Builders of control cabinets for packaging machines, moulding machines and furnaces switch their heaters with solid state relays. A relay of this kind warms up whenever it conducts and fails if it gets too hot. They need a panel-mount heat sink that carries one such relay on the cabinet's flat metal mounting plate. Cabinets differ: some have a fan moving air at about 3 m/s, others have still air. The data sheet may set conditions on the installation for the full loss.

The fitter works from the front with hand tools and must be able to change the relay while the sink stays on the plate. The relay's terminals are at its two short ends. Service is indoors and continuous, with some dust.

We make cabinet hardware. We have saws, presses, sheet-metal work, moulding, turning and milling, and regular suppliers of castings, profiles, fasteners, plating and other finishes.

| Item | Target or limit |
|---|---|
| Volume | 20,000 a year |
| Full relay loss | 40 W, in air at 40 °C |
| Loss in still air, with no help from plate or fan | at least 20 W, in air at 40 °C |
| Relay junction | at most 125 °C; 0.9 K/W from junction to sink, joint included |
| Relay | base 57.3 x 44.5 mm; two M4 screws 47.6 mm apart on the long centreline |
| Face under the relay | flat within 0.1 mm |
| Mounting plate | tapped M3, washers 7 mm across |
| Room for the sink | 80 wide x 70 out from plate x 70 mm high |
| Mass, without relay | at most 200 g |
| Loads at the relay's mounting face | 150 N towards the plate; 60 N downwards |
| Earth path, relay base to cabinet earth | at most 0.1 ohm |
| Cost ex works | at most 5 euros |

---

**What 40 W demands**

1. **Thermal budget.** The junction may rise 85 K above the air. At 40 W that allows 85 / 40 = 2.1 K/W in all. The relay and its joint take 0.9, so the sink may have about 1.2 K/W and its seat may run 49 K above the air. At 20 W without help, the sink may have 85 / 20 - 0.9 = 3.35 K/W.

2. **Use the mounting plate or the fan for the full loss.** Still air removes roughly 8 W/m2 K from a small black body. Shedding 40 W alone would take 40 / (8 x 49) = 0.102 m2, or 1,020 cm2. This design has 459 cm2. Extended at the same wall thickness and spacing to fill the whole 80 x 70 x 70 room, it would have about 690 cm2 and weigh about 260 g, so it would fail on both heat and mass. Where there is no fan, the sink therefore has to pass heat into the plate as well as to the air.

3. **Keep enough surface for 20 W alone.** This needs 1 / (3.35 x 8) = 0.037 m2, or 370 cm2. A plain adapter plate of 80 x 70 mm has only 112 cm2 on both faces, so it loses.

**A box of chimneys between relay and plate**

4. **Closed channels with a flat back.** The relay sits on a seat 39 mm out from the plate. Webs join the seat to a full base, 72 mm wide, and five upright channels run between them. An open comb with its fins towards the plate needs a simpler die, but only the fin tips and flanges would touch: 6 x 3 + 18.4 = 36 mm of the 72 mm width. That halves the contact on which the full loss depends where there is no fan.

5. **Relay upright.** Its 44.5 mm width goes between two side fins 47.6 mm apart, with 1.55 mm free on each side. Laid across, with the same gaps, walls and flanges, the sink would be 85 mm wide against a limit of 80. Upright, the terminals also face the open ends, where no fin stands.

6. **Height 60 mm.** This covers the 57.3 mm relay with 1.35 mm to spare at each end. Using the full 70 mm would add a sixth to the surface, but the mass would be 176 x 70 / 60 = 205 g, over the limit.

**Sizing the metal and the air gaps**

7. **Channels 7 mm wide.** For warm upright plates 60 mm high and 40 K above the air, the best gap is about 2.7 x 60 / 27 = 6 mm, where 27 is the fourth root of the Rayleigh number. I take 7 mm, and 7.3 mm in the two outer channels, which leaves some allowance for dust. The channels are 33 mm deep, the middle one 29 mm.

8. **Four webs and two walls, 3 mm thick.** The webs narrow to 2 mm at their grooves, so the least section is (4 x 2 + 2 x 3) x 60 = 840 mm2. Even if all 40 W crossed the 33 mm to the base, the drop would be 40 x 0.033 / (200 x 0.00084) = 8 K. Thicker webs would gain little and add mass.

9. **Serrated web faces.** The 116 grooves, 0.5 mm deep at 1.95 mm pitch, add about 24 cm2. The die forms them at no cost per piece. Their crests are rounded.

10. **Side walls run on as fins.** They stand 21 mm beyond the seat, add 50 cm2 and guide the relay into place.

**Holding the relay from the front**

11. **Threads in the body.** Two M4 threads, 47.6 mm apart, open into the middle channel, so long screws run out freely and no nuts are needed. The seat is 5 mm thick there, which leaves 4.75 mm of thread below the lead-in. At 1.2 N m a screw pulls about 1.2 / (0.2 x 0.004) = 1,500 N. Counting half the thread cylinder at 120 MPa in shear, the thread holds 0.5 x 3.14 x 4 x 4.75 x 120 = 3,600 N. A 3 mm seat would hold 2,100 N, too little margin for a hand screwdriver. The base is also 5 mm at this channel.

**Holding the body to the plate**

12. **Four open slots for M3.** They are 3.2 mm wide and run in from the flange edges, so their flanks stop the body sliding down. The plate is drilled 64 x 47.8 mm. A 7 mm washer then lies flat, 0.7 mm clear of the root radius and 0.5 mm inside the edge. Columns from 63 to 65 mm apart also work.

13. **Loads.** The 60 N pull acts 39 mm from the plate. Tipping about the lower edge, it puts 60 x 39 / 53.9 = 43 N on the upper two screws together. A 7 mm strip of flange is weakest about 3 mm from the screw, where the slot leaves 4.5 mm of it; one screw's share gives 22 x 3 / (4.5 x 3 x 3 / 6) = 10 MPa there. The 150 N push, taken by the two middle webs alone, gives 150 / (2 x 2 x 60) = 0.6 MPa. Were it all on a 10 mm strip of the 3 mm seat, midway over an outer channel, bending would give 150 x 7.3 / 4 / (10 x 3 x 3 / 6) = 18 MPa. All are far below the yield of 6063-T6.

**One profile, cut to length**

14. **Hollow extrusion in aluminium 6063-T6.** It conducts about 200 W/m K and anodises well. At 20,000 a year, some 3.5 tonnes of finished parts spread the cost of a hollow die thinly. Die casting conducts about half as well, and 1 degree of draft would thicken each web by 2 x 60 x tan 1° = 2.1 mm from end to end. Milling from bar would start with 700 g for a 174 g part, which the 5 euro aim rules out. The die asks for even walls and rounded roots, here R1.

15. **Milled faces.** Seat and back carry machining stock, because both joints need flat metal. The seat's root radius matches the cutter's corner and stays 0.55 mm clear of the relay.

16. **Black anodising, with bare contacts.** Black anodising radiates far better than bare metal, but it insulates. The relay threads are therefore plugged in the bath, and a pad 8 mm across is masked round the lower right panel screw for an earth lug.

17. **Epoxy on the fins.** Thin anodising alone is no safe barrier between a turned lug or chafed wire and the earthed fins. Without the fins, a covered back would leave 340 cm2 and 18.6 W in still air, under the 20 W. Their front 18 mm, edges and ends included, therefore carries 0.3 mm of epoxy powder of the kind that insulates motor cores. The coat leaves 1.25 mm free on each side of the relay and weighs 2 g. It adds 0.0003 / 0.2 = 0.0015 m2 K/W to the still air's 1 / 8 = 0.125, about 1% on the fins alone.

**Making it**

- Extrude, quench, stretch and age the profile; saw to 60 mm.
- First set-up, standing on the fin tips: face the back, mill the four slots and round the flange corners to R2.
- Second set-up, on the faced back: skim the seat and the fins' inner faces, round the fin corners to R2, drill and tap.
- Tumble, wash, plug, mask, anodise black and seal.
- Shield all but the front 18 mm of the fins, blast these lightly, coat them with epoxy powder and cure.
- Gauge the threads, check flatness and test the fins' coat at 2 kV a.c. against the bare earth pad.

Apart from the fins' epoxy coat, nothing is joined to the profile. The installer supplies the relay, its pad or paste, the screws and washers, and the earth lug.

**Fitting it in the cabinet**

1. Apply the pad or paste, set the relay between the fins and tighten its two screws in turn to 1.2 N m.
2. Spread paste on the back and screw the body to the plate, channels upright, with the earth lug and a toothed washer on the bare pad. Leave 25 mm free above and below.
3. Check earth continuity, then wire the relay from above and below.

**Check against the brief**

| Target | Verdict |
|---|---|
| 40 W, junction at most 125 °C | To be tested. Estimate 107 °C on a black anodised aluminium plate of at least 400 x 400 x 3 mm, upright, pasted, both faces in air (0.77 K/W); 117 °C without a plate in air at 3 m/s (1.03 K/W) |
| 20 W without help | Missed by estimate, and to be tested. Less the 25 cm2 under the relay and the fins' 24 cm2 beside it, where 1.25 mm gaps pass hardly any air, 1 / (0.0409 x 8) = 3.06 K/W gives 85 / 3.96 = 21.5 W with the back free; a back covered by a plate that takes no heat leaves 366 cm2 and 19.7 W, a miss. The body must grow before release: 64 mm high, it would have 392 cm2, shed about 21 W and weigh 188 g |
| Relay fit | Met: 47.6 mm between fins, 47.0 mm between their coats, two M4 threads at 47.6 mm; two screws free the relay from the front while the sink stays on the plate |
| Flat within 0.1 mm | To be tested on milled parts |
| Plate, M3 and 7 mm washers | Met |
| Room | Met: 72 x 60 x 60 mm |
| Mass | Met: 176 g, with 2 g of epoxy |
| 150 N and 60 N | Met by the workings above |
| Earth path | To be tested |
| 20,000 a year | Not shown: extrusion suits it, but the times for sawing, two set-ups, masking and coating have to be set against the shop's hours |
| Cost | Not costed; served by one profile and two set-ups, but the fins' epoxy coat adds to it. Whether it keeps to 5 euros has to be worked out from prices for the profile, machining and both finishes before release |

Trade-offs I accept, and one hazard that stays open:

- A steel plate of 500 x 500 x 2 mm does not carry the full loss: the estimate is 130 °C at 40 W, so the data sheet limits it to 35 W.
- The slots forgive sideways drilling errors, but the rows must be within 0.2 mm of 47.8 mm.
- The relay threads are short, so the torque limit matters.
- The earthed fins stand close beside the relay, so lugs and wires must be kept clear of them. A turned lug or chafed wire could short to earth through the thin anodising, so the fins carry epoxy beside the terminals. A sharp lug could still cut this coat. That hazard is not accepted but stays open: insulated lugs or a cover over the relay's terminals must be specified, and the coat's grip and its thickness at the edges are to be tested on samples before release.
- Dust must be blown out of the channels.

design.py (build123d, millimetres) builds the pieces and their assembly, and ends with product, the parts list, where each made piece names the folder of its shop programs. Its other words: bodies: what moves as one, the first standing still; order: each copy with the way it comes from, and how far; stands: false if it is held, hung or bolted down; mounted: what a wall, door or bench holds; yearly: how many are made in a year; spec: the ratings, loads, sizes and flows of such a product.

FILE: design.py
from build123d import *


# Body: the back lies on the panel at y = 0, the channels run along z
WIDTH = 72
DEPTH = 60
HEIGHT = 60
WALL = 3  # base, side walls, seat, and webs over their crests
ROOT_R = 1
FLANGE_CORNER_R = 2
FIN_CORNER_R = 2

# Seat for the standard puck relay (sink SSR): base 57.3 x 44.5, two M4 at 47.6
SEAT_WIDTH = 47.6  # clear between the fins
SEAT_OUT = 39  # from the panel
RELAY_PITCH = 47.6
THREAD_D, THREAD_PITCH = 4, 0.7
MOUTH_D = 4.5  # lead-in for the screw
LAND = 5  # seat and base at the middle channel; the seat's land carries the threads

# Five air channels, parted by four serrated webs
WEB_PITCH = 10
GROOVE_R = 0.5
CREST_R = 0.6
GROOVE_PITCH = 1.95
GROOVES = 15
MIDDLE_GROOVES = 13

# Open slots for four M3 panel screws with ISO 7089 washers, 7 across
SLOT_WIDTH = 3.2
SLOT_SPAN = 60  # between the centres of the round ends
SLOT_PITCH = 47.8
SCREW_SPAN = 64  # the panel's drilling, at which washers and lug lie flat beside the root radius
EARTH_PAD_D = 8  # left bare round the lower right screw, for the earth lug and its toothed washer

# Insulating coat on the fins, against a turned lug or chafed wire; a finish, so not drawn
FIN_COAT = 0.3
FIN_COAT_LENGTH = 18  # back from the fin tips, clear of the seat

CHANNEL_WIDTH = WEB_PITCH - WALL
CHANNEL_LENGTH = SEAT_OUT - 2 * WALL
OUTER_CHANNEL_WIDTH = (SEAT_WIDTH - 3 * WEB_PITCH - WALL) / 2
RELAY_HOLE_Z = [(HEIGHT + side * RELAY_PITCH) / 2 for side in (-1, 1)]


def channel(width, length, grooves, sides):
    """One air channel, serrated on its left side (-1), its right side (1) or both."""
    with BuildSketch() as void:
        RectangleRounded(width, length, ROOT_R)
        with Locations([(side * width / 2, 0) for side in sides]):
            with GridLocations(0, GROOVE_PITCH, 1, grooves):
                Circle(GROOVE_R)
        across, along = (width + GROOVE_R) / 2, grooves * GROOVE_PITCH / 2
        lips = void.vertices().filter_by_position(Axis.X, -across, across)
        fillet(lips.filter_by_position(Axis.Y, -along, along), CREST_R)
    return void.sketch


def profile(seat_stock=0, back_stock=0):
    """The extruded section, with stock for machining on the seat and the fins beside it, and on the back."""
    middle = channel(CHANNEL_WIDTH, SEAT_OUT - 2 * LAND, MIDDLE_GROOVES, (-1, 1))
    inner = channel(CHANNEL_WIDTH, CHANNEL_LENGTH, GROOVES, (-1, 1))
    outer = channel(OUTER_CHANNEL_WIDTH, CHANNEL_LENGTH, GROOVES, (-1,))
    forward = (Align.CENTER, Align.MAX)
    with BuildSketch() as section:
        with Locations((0, back_stock)):
            Rectangle(WIDTH, WALL + back_stock, align=forward)  # flat back, which passes heat to the panel
        Rectangle(SEAT_WIDTH + 2 * WALL, DEPTH, align=forward)
        with Locations((0, -SEAT_OUT - seat_stock)):
            Rectangle(SEAT_WIDTH - 2 * seat_stock, DEPTH, align=forward, mode=Mode.SUBTRACT)
        _, fin_roots, flange_front, _ = section.vertices().group_by(Axis.Y)
        fillet(fin_roots + flange_front.sort_by(Axis.X)[1:-1], ROOT_R)
        with Locations((0, -SEAT_OUT / 2)):
            add(middle, mode=Mode.SUBTRACT)
            with PolarLocations(WEB_PITCH, 2):
                add(inner, mode=Mode.SUBTRACT)
            with PolarLocations((SEAT_WIDTH - OUTER_CHANNEL_WIDTH) / 2, 2):
                add(outer, mode=Mode.SUBTRACT)
    return section.sketch


def make_heat_sink():
    section = profile()
    with BuildPart() as sink:
        extrude(section, HEIGHT)

        # Rounded corners of the flanges and the fins
        flange_edges = sink.edges().filter_by(Axis.Y).group_by(Axis.X)
        fillet(flange_edges[0] + flange_edges[-1], FLANGE_CORNER_R)
        fillet(sink.edges().filter_by(Axis.X).group_by(Axis.Y)[0], FIN_CORNER_R)

        # Four panel slots
        with BuildSketch(Plane.XZ):
            with Locations((0, HEIGHT / 2)), GridLocations(WIDTH, SLOT_PITCH, 2, 2):
                SlotCenterToCenter(WIDTH - SLOT_SPAN, SLOT_WIDTH)
        extrude(amount=WALL, mode=Mode.SUBTRACT)

        # Relay threads, through into the middle channel
        with Locations(Plane.XZ.offset(SEAT_OUT)), Locations([(0, z) for z in RELAY_HOLE_Z]):
            CounterSinkHole(THREAD_D / 2, MOUTH_D / 2, LAND, counter_sink_angle=90)
    return sink.part


if __name__ == "__main__":
    assembly = Compound(children=[
        Location((0, 0, 0)) * make_heat_sink(),  # Heat sink-1
    ])

product = {
    "name": "Panel-mount heat sink for a solid state relay",
    "yearly": 20000,
    "pieces": {
        "Heat sink": {
            "folder": "heat_sink",
            "material": "aluminium 6063-T6",
            "finish": "black anodised aluminium",
            "threads": [
                {"male": False, "d": THREAD_D, "pitch": THREAD_PITCH, "from": [0, -SEAT_OUT, z], "to": [0, LAND - SEAT_OUT, z]}
                for z in RELAY_HOLE_Z
            ],
        },
    },
    "bodies": {"sink": ["Heat sink-1"]},
    "order": [{"put": ["Heat sink-1"]}],
    "stands": False,
    "mounted": ["Heat sink-1"],
    "spec": {
        "size": [WIDTH, DEPTH, HEIGHT],
        "grams": 176,  # with 2 g of epoxy on the fins
        "mates": [["Heat sink-1", "sink SSR", [0, -SEAT_OUT, HEIGHT / 2], [0, -1, 0]]],
        # Usual supply, rated current and greatest loss of the relay; the sink itself carries no current
        "volts": 230,
        "amps": 25,
        "hz": 50,
        "watts_lost": 40,
        "cooling": "AN",
        # At 40 C the full loss needs this panel (0.8 K/W) or air at 3 m/s; alone in still air the sink sheds 22 W
        "panel": {
            "material": "black anodised aluminium, upright, both faces in air",
            "least_size": [400, 400, 3],
            "joint": "thermal paste over the whole back",
            "screws": f"4 x M3 on {SCREW_SPAN} x {SLOT_PITCH}",
        },
        "bare_earth_pad": {"d": EARTH_PAD_D, "at": [SCREW_SPAN / 2, -WALL, (HEIGHT - SLOT_PITCH) / 2]},
        "fin_coat": {"material": "insulating epoxy powder", "thickness": FIN_COAT, "length": FIN_COAT_LENGTH},
        # A screwdriver pressing on the relay; the relay's weight and a pull on its wires
        "loads": [
            {"on": "Heat sink-1", "newtons": 150, "way": [0, 1, 0], "at": [0, -SEAT_OUT, HEIGHT / 2]},
            {"on": "Heat sink-1", "newtons": 60, "way": [0, 0, -1], "at": [0, -SEAT_OUT, HEIGHT / 2]},
        ],
    },
}
